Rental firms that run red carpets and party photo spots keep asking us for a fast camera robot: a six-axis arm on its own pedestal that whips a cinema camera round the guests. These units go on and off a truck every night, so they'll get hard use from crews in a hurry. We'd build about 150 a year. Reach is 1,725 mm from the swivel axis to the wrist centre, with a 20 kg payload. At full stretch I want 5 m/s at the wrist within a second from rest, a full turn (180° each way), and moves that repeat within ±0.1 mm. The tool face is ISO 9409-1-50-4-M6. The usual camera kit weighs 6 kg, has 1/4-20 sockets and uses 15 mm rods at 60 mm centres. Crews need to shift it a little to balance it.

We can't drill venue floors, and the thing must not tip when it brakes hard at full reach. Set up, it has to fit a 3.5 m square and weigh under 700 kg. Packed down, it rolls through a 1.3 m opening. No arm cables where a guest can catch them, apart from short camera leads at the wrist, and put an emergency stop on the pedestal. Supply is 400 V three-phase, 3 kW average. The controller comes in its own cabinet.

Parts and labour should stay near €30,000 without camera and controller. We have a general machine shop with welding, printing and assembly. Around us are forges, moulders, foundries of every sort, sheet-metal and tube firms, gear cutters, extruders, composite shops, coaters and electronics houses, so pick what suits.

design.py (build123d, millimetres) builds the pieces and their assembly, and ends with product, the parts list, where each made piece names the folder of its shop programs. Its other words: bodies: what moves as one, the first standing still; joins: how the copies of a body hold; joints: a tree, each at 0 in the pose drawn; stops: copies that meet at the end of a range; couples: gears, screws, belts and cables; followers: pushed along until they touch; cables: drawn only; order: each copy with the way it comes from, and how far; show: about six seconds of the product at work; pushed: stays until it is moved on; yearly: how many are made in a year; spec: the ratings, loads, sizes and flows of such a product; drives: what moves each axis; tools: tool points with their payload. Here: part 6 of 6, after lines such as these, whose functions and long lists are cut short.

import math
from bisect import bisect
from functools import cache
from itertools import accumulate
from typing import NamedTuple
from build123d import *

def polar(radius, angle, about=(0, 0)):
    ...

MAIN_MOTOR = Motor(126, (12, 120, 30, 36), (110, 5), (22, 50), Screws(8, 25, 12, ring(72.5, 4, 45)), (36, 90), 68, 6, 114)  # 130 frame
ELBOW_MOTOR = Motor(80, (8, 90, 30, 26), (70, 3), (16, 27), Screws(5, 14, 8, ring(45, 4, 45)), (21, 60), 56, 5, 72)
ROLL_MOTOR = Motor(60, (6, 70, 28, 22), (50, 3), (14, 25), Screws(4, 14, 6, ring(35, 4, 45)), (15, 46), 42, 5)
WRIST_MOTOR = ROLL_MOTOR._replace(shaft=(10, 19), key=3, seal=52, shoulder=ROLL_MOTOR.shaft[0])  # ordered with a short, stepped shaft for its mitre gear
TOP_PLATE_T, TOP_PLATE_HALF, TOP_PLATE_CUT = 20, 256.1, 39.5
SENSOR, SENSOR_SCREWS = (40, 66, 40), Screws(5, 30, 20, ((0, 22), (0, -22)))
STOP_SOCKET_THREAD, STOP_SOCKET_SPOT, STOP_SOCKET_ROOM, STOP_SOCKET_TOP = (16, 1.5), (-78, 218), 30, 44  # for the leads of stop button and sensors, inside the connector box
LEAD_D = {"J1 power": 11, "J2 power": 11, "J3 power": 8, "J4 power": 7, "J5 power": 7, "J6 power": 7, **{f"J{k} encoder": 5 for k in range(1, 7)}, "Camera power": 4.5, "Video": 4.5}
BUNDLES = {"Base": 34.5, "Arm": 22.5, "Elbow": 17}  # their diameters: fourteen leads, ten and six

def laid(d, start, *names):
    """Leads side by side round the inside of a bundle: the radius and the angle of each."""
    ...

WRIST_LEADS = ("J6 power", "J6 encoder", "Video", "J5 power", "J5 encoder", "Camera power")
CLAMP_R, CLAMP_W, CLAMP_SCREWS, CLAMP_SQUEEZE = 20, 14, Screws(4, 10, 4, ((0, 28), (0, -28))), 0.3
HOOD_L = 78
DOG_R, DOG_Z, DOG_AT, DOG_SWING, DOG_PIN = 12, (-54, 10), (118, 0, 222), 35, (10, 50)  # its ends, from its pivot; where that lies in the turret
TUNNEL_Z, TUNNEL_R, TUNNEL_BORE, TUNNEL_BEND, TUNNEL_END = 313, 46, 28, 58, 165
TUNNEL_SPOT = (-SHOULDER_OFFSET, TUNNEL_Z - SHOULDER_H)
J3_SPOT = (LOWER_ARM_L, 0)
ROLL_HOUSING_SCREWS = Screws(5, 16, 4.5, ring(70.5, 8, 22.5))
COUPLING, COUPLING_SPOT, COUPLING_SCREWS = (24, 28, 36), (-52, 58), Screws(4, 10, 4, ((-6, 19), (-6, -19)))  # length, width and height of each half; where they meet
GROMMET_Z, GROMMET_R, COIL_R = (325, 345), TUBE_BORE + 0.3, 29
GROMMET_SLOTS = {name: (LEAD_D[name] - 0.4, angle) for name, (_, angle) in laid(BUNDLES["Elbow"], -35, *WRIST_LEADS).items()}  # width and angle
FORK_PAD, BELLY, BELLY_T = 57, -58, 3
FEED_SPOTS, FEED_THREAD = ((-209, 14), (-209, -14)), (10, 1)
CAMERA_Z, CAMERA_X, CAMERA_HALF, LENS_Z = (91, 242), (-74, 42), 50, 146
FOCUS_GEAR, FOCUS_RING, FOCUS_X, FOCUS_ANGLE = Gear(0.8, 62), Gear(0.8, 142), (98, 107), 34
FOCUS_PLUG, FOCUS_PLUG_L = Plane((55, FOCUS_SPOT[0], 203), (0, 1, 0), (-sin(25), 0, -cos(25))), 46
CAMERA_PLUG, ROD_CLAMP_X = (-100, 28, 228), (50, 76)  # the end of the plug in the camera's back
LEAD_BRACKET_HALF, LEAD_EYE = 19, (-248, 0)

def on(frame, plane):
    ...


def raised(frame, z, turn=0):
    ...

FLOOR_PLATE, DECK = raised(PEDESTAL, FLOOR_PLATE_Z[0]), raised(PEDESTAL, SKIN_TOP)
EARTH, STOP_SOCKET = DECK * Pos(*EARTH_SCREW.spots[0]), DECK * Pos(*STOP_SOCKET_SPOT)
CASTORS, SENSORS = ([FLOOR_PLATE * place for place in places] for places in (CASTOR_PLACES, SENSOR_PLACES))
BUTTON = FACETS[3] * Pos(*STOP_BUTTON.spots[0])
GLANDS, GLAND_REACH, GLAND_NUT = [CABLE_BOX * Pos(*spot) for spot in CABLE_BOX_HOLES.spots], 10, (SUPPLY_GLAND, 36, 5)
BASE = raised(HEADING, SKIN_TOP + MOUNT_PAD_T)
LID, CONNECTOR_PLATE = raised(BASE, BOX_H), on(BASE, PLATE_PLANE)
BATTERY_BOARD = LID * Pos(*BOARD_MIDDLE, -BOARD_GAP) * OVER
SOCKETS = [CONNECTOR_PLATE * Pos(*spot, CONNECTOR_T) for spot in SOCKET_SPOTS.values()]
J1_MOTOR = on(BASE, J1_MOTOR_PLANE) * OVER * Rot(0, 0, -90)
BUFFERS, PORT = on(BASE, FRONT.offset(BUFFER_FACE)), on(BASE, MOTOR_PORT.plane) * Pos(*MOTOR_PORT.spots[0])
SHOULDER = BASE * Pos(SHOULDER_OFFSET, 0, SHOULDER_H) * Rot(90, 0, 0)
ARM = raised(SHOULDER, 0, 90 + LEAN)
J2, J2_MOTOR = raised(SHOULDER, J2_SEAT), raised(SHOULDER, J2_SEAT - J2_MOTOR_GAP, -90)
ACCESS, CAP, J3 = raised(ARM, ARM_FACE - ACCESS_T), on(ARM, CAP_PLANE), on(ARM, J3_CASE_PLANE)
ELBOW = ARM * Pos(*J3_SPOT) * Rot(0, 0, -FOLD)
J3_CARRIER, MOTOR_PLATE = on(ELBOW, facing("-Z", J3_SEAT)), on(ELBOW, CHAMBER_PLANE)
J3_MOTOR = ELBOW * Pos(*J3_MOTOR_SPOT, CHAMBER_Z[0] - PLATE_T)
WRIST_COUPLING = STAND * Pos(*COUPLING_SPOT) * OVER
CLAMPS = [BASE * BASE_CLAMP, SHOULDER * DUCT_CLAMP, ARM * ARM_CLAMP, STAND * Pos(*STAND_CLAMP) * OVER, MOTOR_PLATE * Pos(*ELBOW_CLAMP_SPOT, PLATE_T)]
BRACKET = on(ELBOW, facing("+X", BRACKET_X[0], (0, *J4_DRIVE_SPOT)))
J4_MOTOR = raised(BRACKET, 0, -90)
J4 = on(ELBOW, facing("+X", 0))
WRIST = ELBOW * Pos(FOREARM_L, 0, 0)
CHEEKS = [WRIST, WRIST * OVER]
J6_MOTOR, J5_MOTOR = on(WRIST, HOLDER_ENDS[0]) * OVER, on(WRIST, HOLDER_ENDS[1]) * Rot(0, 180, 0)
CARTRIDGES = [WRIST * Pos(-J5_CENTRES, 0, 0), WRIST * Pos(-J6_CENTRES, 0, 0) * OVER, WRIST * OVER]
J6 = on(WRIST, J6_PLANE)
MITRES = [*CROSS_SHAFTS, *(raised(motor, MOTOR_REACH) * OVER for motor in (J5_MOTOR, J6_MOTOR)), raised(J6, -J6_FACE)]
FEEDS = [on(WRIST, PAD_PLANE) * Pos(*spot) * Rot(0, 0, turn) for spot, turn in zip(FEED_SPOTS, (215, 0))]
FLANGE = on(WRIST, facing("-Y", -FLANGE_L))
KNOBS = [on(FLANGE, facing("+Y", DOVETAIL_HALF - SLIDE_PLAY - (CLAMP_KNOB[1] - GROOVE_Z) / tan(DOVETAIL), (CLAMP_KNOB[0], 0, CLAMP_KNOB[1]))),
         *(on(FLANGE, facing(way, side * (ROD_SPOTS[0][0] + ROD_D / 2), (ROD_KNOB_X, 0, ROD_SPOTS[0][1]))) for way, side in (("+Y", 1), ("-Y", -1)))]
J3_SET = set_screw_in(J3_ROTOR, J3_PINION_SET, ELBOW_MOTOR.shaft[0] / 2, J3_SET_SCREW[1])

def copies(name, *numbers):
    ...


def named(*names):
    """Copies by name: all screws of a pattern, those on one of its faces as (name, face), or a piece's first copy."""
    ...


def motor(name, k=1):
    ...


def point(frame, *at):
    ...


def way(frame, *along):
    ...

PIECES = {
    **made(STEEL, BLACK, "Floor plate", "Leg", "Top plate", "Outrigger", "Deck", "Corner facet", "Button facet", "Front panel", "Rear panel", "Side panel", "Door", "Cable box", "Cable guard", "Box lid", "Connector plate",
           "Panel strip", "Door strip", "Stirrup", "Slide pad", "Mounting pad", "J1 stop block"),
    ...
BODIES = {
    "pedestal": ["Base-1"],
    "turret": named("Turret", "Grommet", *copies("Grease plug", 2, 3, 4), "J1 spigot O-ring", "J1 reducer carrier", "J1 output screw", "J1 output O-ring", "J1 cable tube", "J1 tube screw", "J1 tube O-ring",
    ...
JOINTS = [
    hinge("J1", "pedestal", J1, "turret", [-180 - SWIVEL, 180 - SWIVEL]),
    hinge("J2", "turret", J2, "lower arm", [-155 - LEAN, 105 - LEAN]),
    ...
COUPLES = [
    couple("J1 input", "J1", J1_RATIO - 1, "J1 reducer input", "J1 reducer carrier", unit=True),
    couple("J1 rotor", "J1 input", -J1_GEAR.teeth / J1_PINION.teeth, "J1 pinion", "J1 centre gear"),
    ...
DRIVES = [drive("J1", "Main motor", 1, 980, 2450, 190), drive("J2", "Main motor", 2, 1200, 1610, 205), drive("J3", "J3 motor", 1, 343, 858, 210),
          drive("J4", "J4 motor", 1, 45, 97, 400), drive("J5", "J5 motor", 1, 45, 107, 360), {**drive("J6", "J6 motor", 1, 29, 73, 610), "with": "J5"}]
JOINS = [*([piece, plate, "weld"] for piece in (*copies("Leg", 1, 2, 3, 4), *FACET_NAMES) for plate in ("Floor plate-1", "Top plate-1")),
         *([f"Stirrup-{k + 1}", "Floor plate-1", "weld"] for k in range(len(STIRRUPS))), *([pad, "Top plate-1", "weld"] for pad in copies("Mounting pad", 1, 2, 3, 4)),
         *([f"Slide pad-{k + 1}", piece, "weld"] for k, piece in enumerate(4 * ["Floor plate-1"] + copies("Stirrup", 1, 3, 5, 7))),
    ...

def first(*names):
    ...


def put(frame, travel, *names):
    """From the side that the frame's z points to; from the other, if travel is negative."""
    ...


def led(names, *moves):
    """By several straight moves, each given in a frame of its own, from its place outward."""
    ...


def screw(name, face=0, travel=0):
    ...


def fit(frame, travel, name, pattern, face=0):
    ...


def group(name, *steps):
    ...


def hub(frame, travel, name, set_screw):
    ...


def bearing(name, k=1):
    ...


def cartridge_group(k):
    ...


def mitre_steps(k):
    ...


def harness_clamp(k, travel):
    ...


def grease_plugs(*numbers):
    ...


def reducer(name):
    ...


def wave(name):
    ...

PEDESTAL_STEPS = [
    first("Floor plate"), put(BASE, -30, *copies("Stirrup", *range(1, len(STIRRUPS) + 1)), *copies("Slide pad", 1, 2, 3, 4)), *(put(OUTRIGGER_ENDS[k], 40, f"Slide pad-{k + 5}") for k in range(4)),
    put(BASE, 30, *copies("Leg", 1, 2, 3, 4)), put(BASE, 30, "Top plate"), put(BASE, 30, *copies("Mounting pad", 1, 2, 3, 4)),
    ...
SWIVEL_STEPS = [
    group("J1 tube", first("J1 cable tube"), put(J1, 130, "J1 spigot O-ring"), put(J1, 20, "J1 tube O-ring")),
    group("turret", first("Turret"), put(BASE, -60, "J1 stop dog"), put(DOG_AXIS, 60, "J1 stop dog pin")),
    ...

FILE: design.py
SHOULDER_STEPS = [
    group("J2 reducer", first(*reducer("J2")), put(J2, 30, "J2 dowel")),  # pressed on the bench, with the anvil under the carrier's back
    put(J2, 60, "J2 case O-ring"), *fit(J2, 90, "@J2 reducer", "J2 case screw"), put(J2, -60, "Main motor O-ring-2"), *fit(J2, -70, motor("Main motor", 2), "Main motor screw", 1),
    screw("Shaft end screw, thread lock", 1, 90), *fit(J2, 40, copies("J2 stop buffer", 1, 2), "Buffer screw"), put(J2, 30, "J2 output O-ring"),
    group("lower arm", first("Lower arm"), put(ARM, -90, "J3 stop pin"), put(ARM, 100, "J2 plug"), *fit(J3, 90, reducer("J3"), "J3 case screw"), put(J3, 30, "J3 dowel")),
    put(J2, 140, "@lower arm"), screw("J2 output screw", 0, 120), put(J2, 30, "Duct seal", *copies("Duct dowel", 1, 2)), *fit(J2, 40, "Cable duct", "Duct screw")]

ELBOW_STEPS = [
    group("elbow", first("Elbow housing"), put(ELBOW, 30, *copies("Stop block dowel", 1, 2)), *fit(ELBOW, 30, "J3 stop block", "Stop block screw"), put(ELBOW, 30, *copies("J3 stop buffer", 1, 2)),
          put(MOTOR_PLATE, 90, *copies("Plate dowel", 1, 2)), *grease_plugs(5, 6)),
    put(J3, 40, "J3 output O-ring"), put(J3, 80, "@elbow"), screw("J3 output screw", 0, 130), put(J3, 110, "J3 centre gear"), screw("J3 gear screw, thread lock", 0, 110),
    put(J3, 110, "Motor plate"), screw("Motor plate screw", 0, 110), put(J3, 130, "Coupling bracket"), screw("Coupling bracket screw", 0, 130),
    *fit(WRIST_COUPLING, 40, ["Wrist socket", "Wrist plug"], "Coupling screw"),
    group("roll motor", first(*motor("J4 motor")), *hub(J4_MOTOR, 40, "J4 motor pulley", 11)),
    group("roll drive", first("Drive bracket"), *fit(BRACKET, -50, "@roll motor", "Small motor screw"), put(J4, 20, "J4 belt")),
    put(J3, 110, "@roll drive"), screw("Bracket screw", 0, 130),
    group("J3 motor", first(*motor("J3 motor")), put(J3_MOTOR, 40, "J3 motor O-ring"), put(J3_MOTOR, 40, "J3 pinion"), put(J3_SET, 20, "J3 set screw, thread lock")),
    put(J3, 110, "@J3 motor"), screw("J3 motor screw", 0, 170),
    group("J3 tube", first("J3 cable tube"), put(J3, 120, "J3 spigot O-ring"), put(J3, 20, "J3 tube O-ring")), put(J3, -230, "@J3 tube"), screw("J3 tube screw", 0, 120)]
FOREARM_STEPS = [
    group("roll housing", first("Roll housing"), put(J4, 40, *bearing("Roll bearing")), put(J4, 20, "Roll seal")), group("roll hub", first("Roll hub"), put(J4, -40, "J4 cable tube")),
    group("J4 reducer", first(*wave("J4")), *fit(J4, -30, "J4 pulley", "J4 pulley screw, thread lock"), *fit(J4, 80, "@roll hub", "J4 output screw, thread lock")),
    group("roll unit", first("Forearm tube"), *fit(J4, -20, "Roll spindle", "Spindle screw"), put(J4, -40, "@roll housing"), *fit(J4, -80, "@J4 reducer", "J4 case screw"),
          screw("Roll hub screw, thread lock", 0, 310), put(J4, 160, "Forearm grommet")),
    *(group(f"wrist motor {k}", first(*motor(f"J{k + 4} motor")), put(MITRES[k + 2], -30, f"Wrist motor O-ring-{k}"), *mitre_steps(k + 3)) for k in (1, 2)),
    group("holder", first("Motor holder"), *fit(J5_MOTOR, -40, "@wrist motor 1", "Small motor screw", 1), *fit(J6_MOTOR, -40, "@wrist motor 2", "Small motor screw", 2)),
    *(cartridge_group(k) for k in (1, 2, 3)), group("J6 reducer", first(*wave("J6")), put(J6, -50, "J6 case O-ring"), *mitre_steps(6)),
    group("wrist body", first("Wrist body"), put(WRIST, 30, *copies("J5 dowel", 1, 2)), *(put(WRIST, 30, *bearing(f"{name} bearing")) for name in ("Tail", "Wrist")), *grease_plugs(9, 10)),
    group("J5 cam", first("J5 input shaft"), put(J4, 20, "Shaft key-10"), put(WRIST, 40, "J5 wave generator")),
    group("J5 input", first("J5 input cover"), put(WRIST, -20, *bearing("Shaft bearing", 7)), put(WRIST, -30, "@J5 cam"), put(J4, 60, "Shaft key-11"), *hub(WRIST, 30, "Wrist pulley-2", 10)),
    group("support", first("Support sleeve"), put(CHEEKS[1], -20, "Support shim"), put(CHEEKS[1], -20, *bearing("Support bearing"))),
    group("tool flange", first("Tool flange"), put(J6, 30, "Flange pin")),  # pressed on the bench, with the anvil under the flange's back
    group("forearm", first("Fork"), *fit(J4, -230, "@holder", "Holder screw"), *fit(FEEDS[0], 30, "Lead bracket", "Lead bracket screw"), put(FEEDS[0], 30, "Lead grommet", *copies("Feed-through", 1, 2)),
          *grease_plugs(7, 8), put(J4, 130, "@wrist body"), *fit(WRIST, 50, "J5 flexspline", "J5 output screw, thread lock"), put(WRIST, 50, "J5 journal"), put(WRIST, 30, "J5 circular spline"),
          *fit(WRIST, 50, "@J5 input", "J5 spline screw, thread lock"), screw("J5 case screw"),
          *fit(J6, 70, "@J6 reducer", "J6 case screw"), *(step for k in range(3) for step in (put(CARTRIDGES[k], 70, f"@cartridge {k + 1}"), screw("Cartridge screw", k, 50))),
          *fit(CHEEKS[1], 40, "@support", "Support screw"), *(step for k in (0, 1) for step in fit(CHEEKS[k], 30, [f"Idler eccentric-{k + 1}", f"Idler roller-{k + 1}"], "Idler screw, thread lock", k)),
          *({"put": [belt], "in_place": "wound"} for belt in named("J5 belt", "J6 belt")), *fit(J6, 30, "@tool flange", "J6 output screw, thread lock"),
          put(J4, -110, "@roll unit"), *(led(copies("Fork screw", k, k + 1), (J4, 0, 0, -30), (J4, 0, z, 0)) for k, z in ((1, -100), (3, 100)))),
    put(J4, 130, "@forearm"), *(led(f"Roll housing screw-{k + 1}", (J4, 0, 0, 35), (J4, 2 * x, 2 * y, 0)) for k, (x, y) in enumerate(ROLL_HOUSING_SCREWS.spots))]
HARNESS_STEPS = [step for k, travel in enumerate((170, 40, 100, 50, 110)) for step in harness_clamp(k + 1, travel)]
COVER_STEPS = [group("lid", first("Box lid"), *fit(LID, -20, copies("Board spacer", 1, 2, 3, 4), "Spacer screw"), *fit(LID, -20, "Battery board", "Board screw")), *fit(LID, 50, "@lid", "Lid screw"),
               led("Cable guard", (LID, 0, 0, 10), (LID, 0, 250, 0)), screw("Cable guard screw"),
               *fit(J2, 40, "Kidney cover", "Kidney screw"), *fit(ACCESS, 30, "Access plate", "Access screw, thread lock"), *fit(CAP, 40, "Elbow cap", "Cap screw"),
               put(J3, 130, "Elbow cover"), screw("Elbow cover screw", 0, 140), *fit(J6, 30, "Belly cover", "Belly screw, thread lock"),
               *(step for k in (0, 1) for step in fit(CHEEKS[k], 30, f"Fork cover-{k + 1}", "Fork cover screw", k))]
CAMERA_STEPS = [
    put(J6, 30, "Camera post"), screw("Post screw", 0, 80), put(J6, 30, "Post dowel"),
    group("camera clamp", first("Camera clamp"), screw("Slide lock screw")), *fit(J6, 60, "@camera clamp", "Post end screw, thread lock"),
    group("shoe", first("Camera shoe"), put(J4, 90, *copies("Lens rod", 1, 2)), put(KNOBS[1], 30, "Knob-2"), put(KNOBS[2], 30, "Knob-3"), put(J4, 110, "Rod clamp"),
          put(J4, 110, "Focus motor", "Focus gear")),
    group("camera", first("Camera body", "Lens mount", "Lens barrel", "Lens glass"), *fit(J6, -30, "Camera slide", "Camera top screw, thread lock"),
          led(["@shoe"], (FLANGE, 0, *polar(6, FOCUS_ANGLE)), (FLANGE, 0, 0, 90)), screw("Camera foot screw")),
    put(J4, 160, "@camera"), screw("Slide stop screw, thread lock"), put(KNOBS[0], 30, "Knob")]


# ---------------------------------------------------------------- cables
# The controller, with its six amplifiers, stands in a cabinet of its own; two cables bring it to the base's sockets.
#   400 V 3~ from amplifiers 1 to 6: J1, J2 11 A (33 A peak; J2's amplifier is capped at 14.8 A, for its brake's 16 N m) on 1.5 mm2; J3 3.5 A (10 A) on 0.75; J4 to J6 1.5 A (4.5 A) on 0.5; one screened power lead of six cores each.
#   The power socket has 30 poles and earth: six of 40 A for the phases of J1 and J2, twelve of 16 A for those of J3 to J6, twelve of 10 A for the brakes.
#   Earth: a core in each power lead to its motor; the power socket's frame earths the base, and a lead of its own the pedestal. Fuses and amplifiers in the cabinet guard the leads.
#   24 V 3 A from the six brake outputs: a pair in each power lead, insulated like the phases.
#   5 V 1 A from the encoder inputs: signal socket, trunk cable, battery board, one encoder lead each; the board's 3.6 V cell keeps the turn counts. Each encoder reads its motor's thermistor.
#   24 V 0.1 A from the safety inputs: two channels through the stop button, which cuts the drives and drops the brakes; signal socket, stop lead, its coupling in the deck.
#   Two more channels and their supply run through the four outrigger sensors in series and the same coupling: with an outrigger out, the drives stay off and the brakes on.
#   14 V 6 A and video for the camera, which feeds the focus motor: signal socket, two camera leads, the fork's feed-throughs, two loops.
# Between the clamps the leads have no jackets: their greased cores lie loose in braided sleeves. A loop in the base, one in the lower arm's hub and the length of the lower arm
# keep the twist of J1, J2 and J3 under 180 degrees a metre, when the clamps are closed with each axis in the middle of its range
# The camera's loops are long enough for any bend of the wrist with one turn of J6 either way; their slack hangs behind the camera
def stations(body, frame, *rows):
    """Places on a cable's way: x, y, z and its heading there."""
    return [(body, Vector(point(frame, *row[:3])), Vector(way(frame, *row[3:]))) for row in rows]


def strand(name, *legs, across=Vector(0, 0, 1)):
    """One lead's way along legs of the harness; each leg is a lay, which says where the leads lie in the bundle, its stations, and how far the lay turns over them."""
    out, heading = [], legs[0][1][0][2]
    for lay, route, turn in legs:
        for body, at, following in route:
            if heading.cross(following).length > 1e-3:
                across = across.rotate(Axis((0, 0, 0), heading.cross(following)), heading.get_angle(following))
            across = across.rotate(Axis((0, 0, 0), following), turn / len(route))
            out.append((body, at + across * lay[name][0] + following.cross(across) * lay[name][1], heading := following))
    return out


def cable(d, *parts, finish="black rubber"):
    return {"d": d, "finish": finish, "through": [[body, [round(v, 2) for v in at], [round(v, 4) for v in heading]] for part in parts for body, at, heading in part]}


def through_clamp(body, k, x=1):
    return stations(body, CLAMPS[k], *((x * side * CLAMP_W / 2, 0, CLAMP_R, x, 0, 0) for side in (-1, 1)))


# Ten leads climb the arm, nine of them round the J3 power lead; in the base, those of J1 and J2 lie on top of them; six go on through J4.
ARM_LAY = {"J3 power": (0, 0), **{name: polar(*place) for name, place in laid(BUNDLES["Arm"], 120, *WRIST_LEADS[:5], "J3 encoder", "J4 power", "J4 encoder", WRIST_LEADS[5]).items()}}
BASE_LAY = {**{name: (x - 6, y) for name, (x, y) in ARM_LAY.items()}, "J1 power": polar(11.5, 29), "J2 power": polar(11.5, -29), "J1 encoder": polar(14.5, 70), "J2 encoder": polar(14.5, -70)}
BASE_LOOP = ((-7, 126, 30, 0.5, -0.8, -0.1), (44, 80, 26, 1, -0.6, 0), (102, -11, 21, 0, -1, -0.1), (3, -104, 19, -1, 0, 0), (-104, -4, 23, 0, 1, 0.1), (-8, 95, 58, 0.7, 0, 0.2),
             (93, 8, 62, 0.2, -1, -0.2), (22, -78, 50, -0.8, 0.1, 0.1), (-24, -28, 77, 0, 0.7, 0.5), (3, 6, 139, 0.2, 0, 0.7))
HUB_LOOP = ((-51, 16, 211, 0.2, -1, -0.2), (-11, -41, 178, 0.7, -0.3, -0.4), (68, -9, 149, 0.4, 0.9, -0.1), (11, 80, 141, -0.8, 0.1, 0), (-80, 2, 144, 0, -1, 0), (0, -78, 145, 1, 0, 0),
            (66, -55, 143, 1, 0.7, -0.1))
ARM_WAVE = ((246, -60, 152, 0.9, 0, 0.3), (385, 2, 142, 1, 0, -0.4), (505, -40, 123, 0.7, 0, 0.1), (641, 43, 175, 0.9, 0, 0.5), (729, 13, 185, 0.9, -0.3, -0.4), (*J3_SPOT, 125, 0, 0, -1))
IN_BASE = [(BASE_LAY, through_clamp("pedestal", 0, -1), 0), (BASE_LAY, stations("pedestal", BASE, *BASE_LOOP), 60), (BASE_LAY, stations("turret", BASE, (0, 0, 220, 0, 0, 1)), 0)]
IN_ARM = [(ARM_LAY, [*stations("turret", BASE, (0, 0, TUNNEL_Z - TUNNEL_BEND, 0, 0, 1), (0, -TUNNEL_BEND, TUNNEL_Z, 0, -1, 0)), *stations("turret", SHOULDER, (*TUNNEL_SPOT, 178, 0, 0, 1), (-108, -146, 220, 1, 0.2, 0)),
                     *through_clamp("turret", 1), *stations("lower arm", ARM, *HUB_LOOP), *through_clamp("lower arm", 2)], 0),
          (ARM_LAY, stations("lower arm", ARM, *ARM_WAVE), -60),
          (ARM_LAY, [*stations("elbow", ELBOW, (0, 0, 30, 0, 0, -1)), *through_clamp("elbow", 3, -1)], 0)]
TO_COUPLING = ARM_LAY, stations("elbow", WRIST_COUPLING, (-COUPLING[0], COUPLING_SPOT[1], CLAMP_R, -1, 0, 0), (-COUPLING[0] - COUPLING_SPOT[1] / 2, COUPLING_SPOT[1] / 2, CLAMP_R - 1, 0, -1, 0),
                                (-COUPLING[0], 0, COUPLING[2] / 2, 1, 0, 0)), 0
OUTLETS, TRUNK_OUTLET = tuple((20 * k - 50, 17) for k in range(6)), (-37.5, -19)  # on the battery board
# The coil, in rows of radius, angle and z, with the heading there: outward, round and along.
COIL_START, COIL_PITCH = 140, 34
COIL = ((22, 150, 207, 0.6, 1.2, 1), *((COIL_R, 255 + turn, 238 + COIL_PITCH * turn / 360, 0, 2 * math.pi * COIL_R, COIL_PITCH) for turn in range(0, 541, 60)), (COIL_R, 870, GROMMET_Z[0] + 2, 0, 0, 1))
ELBOW_LAY = laid(BUNDLES["Elbow"], GROMMET_SLOTS[WRIST_LEADS[0]][1] - COIL[-1][1], *WRIST_LEADS)


def through_j4(name):
    """From the wrist's plug to the grommet. The lead swings out of the bundle into a coil, well clear of the wall: J4 opens and closes this coil instead of wringing it."""
    radius, angle = ELBOW_LAY[name]
    to_plug = [*through_clamp("elbow", 4, -1), *stations("elbow", ELBOW, (14, 30, 0, -0.4, 1, 0)), *stations("elbow", WRIST_COUPLING, (COUPLING[0], 0, COUPLING[2] / 2, -1, 0, 0))]
    rows = (radius, 0, COIL_START, 0, 0, 1), *COIL, (*COIL[-1][:2], GROMMET_Z[1] - 6, 0, 0, 1)
    return [*((body, at, -heading) for body, at, heading in strand(name, ({name: polar(radius, -angle)}, to_plug, 0), across=Vector(way(J4, 1, 0, 0)))[::-1]),
            *(stations("forearm", raised(J4, z, angle + turn), (r, 0, 0, *heading))[0] for r, turn, z, *heading in rows)]


def from_socket(k, x, y):
    return stations("pedestal", SOCKETS[k], (x, y, -16, 0, 0, -1))


def lead(name, *parts):
    """From its socket or the battery board, along the harness as far as it goes, and on through parts."""
    axis = int(name[1]) - 1 if name[0] == "J" else None
    if axis is None:
        start = from_socket(1, -16 if name == "Video" else 0, 8)
    elif name.endswith("power"):
        start = from_socket(0, (-9, -27, -45, 9, 27, 45)[axis], 0)
    else:
        start = stations("pedestal", BATTERY_BOARD, (*OUTLETS[axis], 8, 0, 0, 1))
    return cable(LEAD_D[name], start, strand(name, *IN_BASE, *IN_ARM * (name in ARM_LAY), *[TO_COUPLING] * (name in WRIST_LEADS)), *parts)


def wrist_lead(name, *parts):
    return cable(LEAD_D[name], through_j4(name), *parts)


def at_sensor(k, y, heading):
    return stations("pedestal", SENSORS[k], *((x, y, -SENSOR[2] / 2, heading, 0, 0) for x in (-110, -SENSOR[0] / 2)[::heading]))


def into_motor(body, frame, size, socket, *heading):
    return stations(body, frame, (*size.sockets()[socket], *(heading or (-1, 0, 0))))


def out_of_port(y, z):
    return stations("turret", PORT, (y, z, -10, 0, 0, 1), (y, z, 3, 0, 0, 1))


def under_holder(z):
    return stations("forearm", WRIST, (-412, -35.5, z, 1, 0, 0), (-225, -35.5, z, 1, 0, 0), (-163, -53, z, 1, 0, 0))


def over_holder(side):
    return [*stations("forearm", WRIST, (-412, 6 * side, 35 * side, 1, 0, 0), (-335, 14, 35.5 * side, 1, 0.15, 0), (-284, 35, 34 * side, 1, 0.1, 0), (-238, 34, 33 * side, 1, 0, 0)),
            *stations("forearm", WRIST, (FEED_SPOTS[0][0], FORK_PAD - 12, FEED_SPOTS[0][1] * side, 0.5, 0.7, -0.5 * side))]


CABLES = [
    cable(20, stations("pedestal", SOCKETS[0], (0, 0, HOOD_L, 0, 0, 1), (14, 72, 176, 0, 1, 0)), stations("pedestal", GLANDS[1], (0, 0, 40, 0, 0, -1), (0, 0, 0, 0, 0, -1))),
    cable(20, stations("pedestal", SOCKETS[1], (0, 0, HOOD_L, 0, 0, 1), (12, 78, 180, 0, 1, 0)), stations("pedestal", GLANDS[0], (0, 0, 40, 0, 0, -1), (0, 0, 0, 0, 0, -1))),
    cable(5, stations("pedestal", BUTTON, (0, 0, -48, 0, 0, -1)), stations("pedestal", DECK, (-248, -190, -215, 0, 1, 0), (-200, -40, -190, 1, 1, 0.2)), stations("pedestal", STOP_SOCKET, (0, 0, -TOP_PLATE_T, 0, 0, 1))),
    *(cable(5, at_sensor(k, 8, -1), at_sensor(k + 1, -8, 1)) for k in range(3)),
    cable(5, at_sensor(3, 8, -1), stations("pedestal", FLOOR_PLATE, (10, -80, 60, 0, 0.3, 1)), stations("pedestal", STOP_SOCKET, (5, 0, -TOP_PLATE_T, 0, 0, 1))),
    cable(5, stations("pedestal", STOP_SOCKET, (0, 0, STOP_SOCKET_TOP, 0, 0, 1)), stations("pedestal", BASE, (-35, 240, 86, 1, 0, 0)), stations("pedestal", SOCKETS[1], (-24, 0, -16, 0, 0, 1))),
    cable(4, from_socket(0, 52, -12), stations("pedestal", BASE, (52, 262, 36, 0, 0, -1)), stations("pedestal", EARTH, (0, 18, 2.8, 0, -1, -0.4)), finish="#9bb820 plastic"),
    cable(7, from_socket(1, 16, -6), stations("pedestal", BASE, (10, 245, 112, -1, 0, 0.3)), stations("pedestal", BATTERY_BOARD, (*TRUNK_OUTLET, 8, 0, 0, -1))),
    lead("J1 power", out_of_port(0, 6), stations("turret", BASE, (114, 72, 300, 0, 1, 0.4), (58, 204, 400, -1, 0.2, 0.6)), into_motor("turret", J1_MOTOR, MAIN_MOTOR, 0)),
    lead("J1 encoder", out_of_port(9, 0), stations("turret", BASE, (94, 70, 305, 0, 1, 1), (45, 165, 450, -0.6, 0, 1)), into_motor("turret", J1_MOTOR, MAIN_MOTOR, 1)),
    lead("J2 power", out_of_port(0, -6), into_motor("turret", J2_MOTOR, MAIN_MOTOR, 0)),
    lead("J2 encoder", out_of_port(-9, 0), stations("turret", BASE, (165, 100, 315, 0, 1, 0.5)), into_motor("turret", J2_MOTOR, MAIN_MOTOR, 1)),
    *(lead(f"J3 {kind}", stations("elbow", ELBOW, (-3, -7 * k, -80, -0.2, 0, -1)), into_motor("elbow", J3_MOTOR, ELBOW_MOTOR, k)) for k, kind in enumerate(("power", "encoder"))),
    *(lead(f"J4 {kind}", stations("elbow", ELBOW, (-20, -40 - 10 * k, -100 - 8 * k, -0.7, -1, 0)), into_motor("elbow", J4_MOTOR, ROLL_MOTOR, k))
      for k, kind in enumerate(("power", "encoder"))),
    *(lead(name) for name in WRIST_LEADS),
    *(wrist_lead(f"J5 {kind}", under_holder(7 - 14 * k), into_motor("forearm", J5_MOTOR, WRIST_MOTOR, k)) for k, kind in enumerate(("power", "encoder"))),
    *(wrist_lead(f"J6 {kind}", into_motor("forearm", J6_MOTOR * Pos(-3.5, 0, -7), WRIST_MOTOR, 1 - k, 0, 0, 1)) for k, kind in enumerate(("power", "encoder"))),
    wrist_lead("Video", over_holder(1)), wrist_lead("Camera power", over_holder(-1)),
    cable(4.5, stations("forearm", FEEDS[0], (14, 0, 9, 1, 0, 0)), stations("forearm", WRIST, (LEAD_EYE[0], 83, 0, 0, 1, 0), (-176, 150, 0, 1, 0, 0), (-80, 50, -14, 0, -1, 0), (-78, -50, -14, 0, -1, 0)),
          stations("flange", FLANGE, (-58, -62, 70, 0.2, -0.2, 1), (-56, -64, 190, 0, 0, 1), (-12, -64, 234, 1, 0, 0), (32, -64, 190, 0, 0, -1), (32, -70, 150, 0, -0.2, -1), (0, -76, 112, -1, 0, 0),
                   (-28, -CAMERA_HALF, 120, 0, 1, 0))),
    cable(4.5, stations("forearm", FEEDS[1], (14, 0, 9, 1, 0, 0)), stations("forearm", WRIST, (-165, 78, 8, 1, 0, 0), (-97, 35, -8, 0, -1, 0), (-99, -60, -10, 0, -1, 0)),
          stations("flange", FLANGE, (-84, -52, 60, 0.3, -0.3, 1), (-64, -57, 190, 0, 0, 1), (-16, -57, 238, 1, 0, 0), (38, -57, 186, 0, 0, -1), (-4, -60, 140, -1, 0, 0), (-44, -70, 180, 0, 0, 1),
                   (-12, -72, 214, 1, 0, 0), (20, -78, 184, 0, 0, -1), (0, -CAMERA_HALF, 160, 0, 1, 0))),
    cable(4, stations("flange", FLANGE, (*CAMERA_PLUG, -1, 0, 0), (-158, 25, 190, 0, 0, -1), (CAMERA_X[0], 10, 150, 1, 0, 0))),
    cable(4, stations("flange", FLANGE, (CAMERA_X[0] + 20, 40, 234, -1, 0, 0), (-122, 48, 210, 0.2, 0.2, -1), (-30, 66, 139, 1, 0, -0.1)), stations("flange", on(FLANGE, FOCUS_PLUG), (0, 0, FOCUS_PLUG_L, 0, 0, -1))),
]

product = {
    "name": "Six-axis camera robot arm on a pedestal",
    "yearly": 150,
    "pieces": PIECES,
    "bodies": BODIES,
    "joins": JOINS,
    "joints": JOINTS,
    "couples": COUPLES,
    "followers": [{"joint": "J1 stop dog", "between": ["J1 stop dog-1", "J1 stop buffer-1"], "pushed": True}],
    "stops": [{"joint": "J1 stop dog", "at": side * DOG_SWING, "between": ["J1 stop dog-1", "Turret-1"]} for side in (1, -1)],
    "drives": DRIVES,
    "tools": [{"on": "Tool flange-1", "at": point(FLANGE, 0, 0, 0), "payload_kg": 20}],
    "cables": CABLES,
    "order": [*PEDESTAL_STEPS, *SWIVEL_STEPS, *SHOULDER_STEPS, *ELBOW_STEPS, *FOREARM_STEPS, *HARNESS_STEPS, *COVER_STEPS, *CAMERA_STEPS],
    "show": [{"move": {"J1": 45, "J2": -15, "J3": 35, "J4": 20, "J5": -20, "J6": 55}, "seconds": 1.2},
             {"move": {"J1": -25, "J2": -85, "J3": 50, "J4": -15, "J5": 35, "J6": -30}, "seconds": 1.5},
             {"move": {"J1": -140, "J2": -50, "J3": 95, "J4": -45, "J5": -40, "J6": -120}, "seconds": 1.7},
             {"move": {"J1": 0, "J2": 0, "J3": 0, "J4": 0, "J5": 0, "J6": 0}, "seconds": 1.6}],
    # 230 kg for the arm; the pedestal's 412 kg, with the cable guard, and the camera's 6 kg are estimates.
    "spec": {"grams": 648000, "volts": 400, "watts": 3000, "mates": [["Tool flange-1", "PCD 50"]]},
}
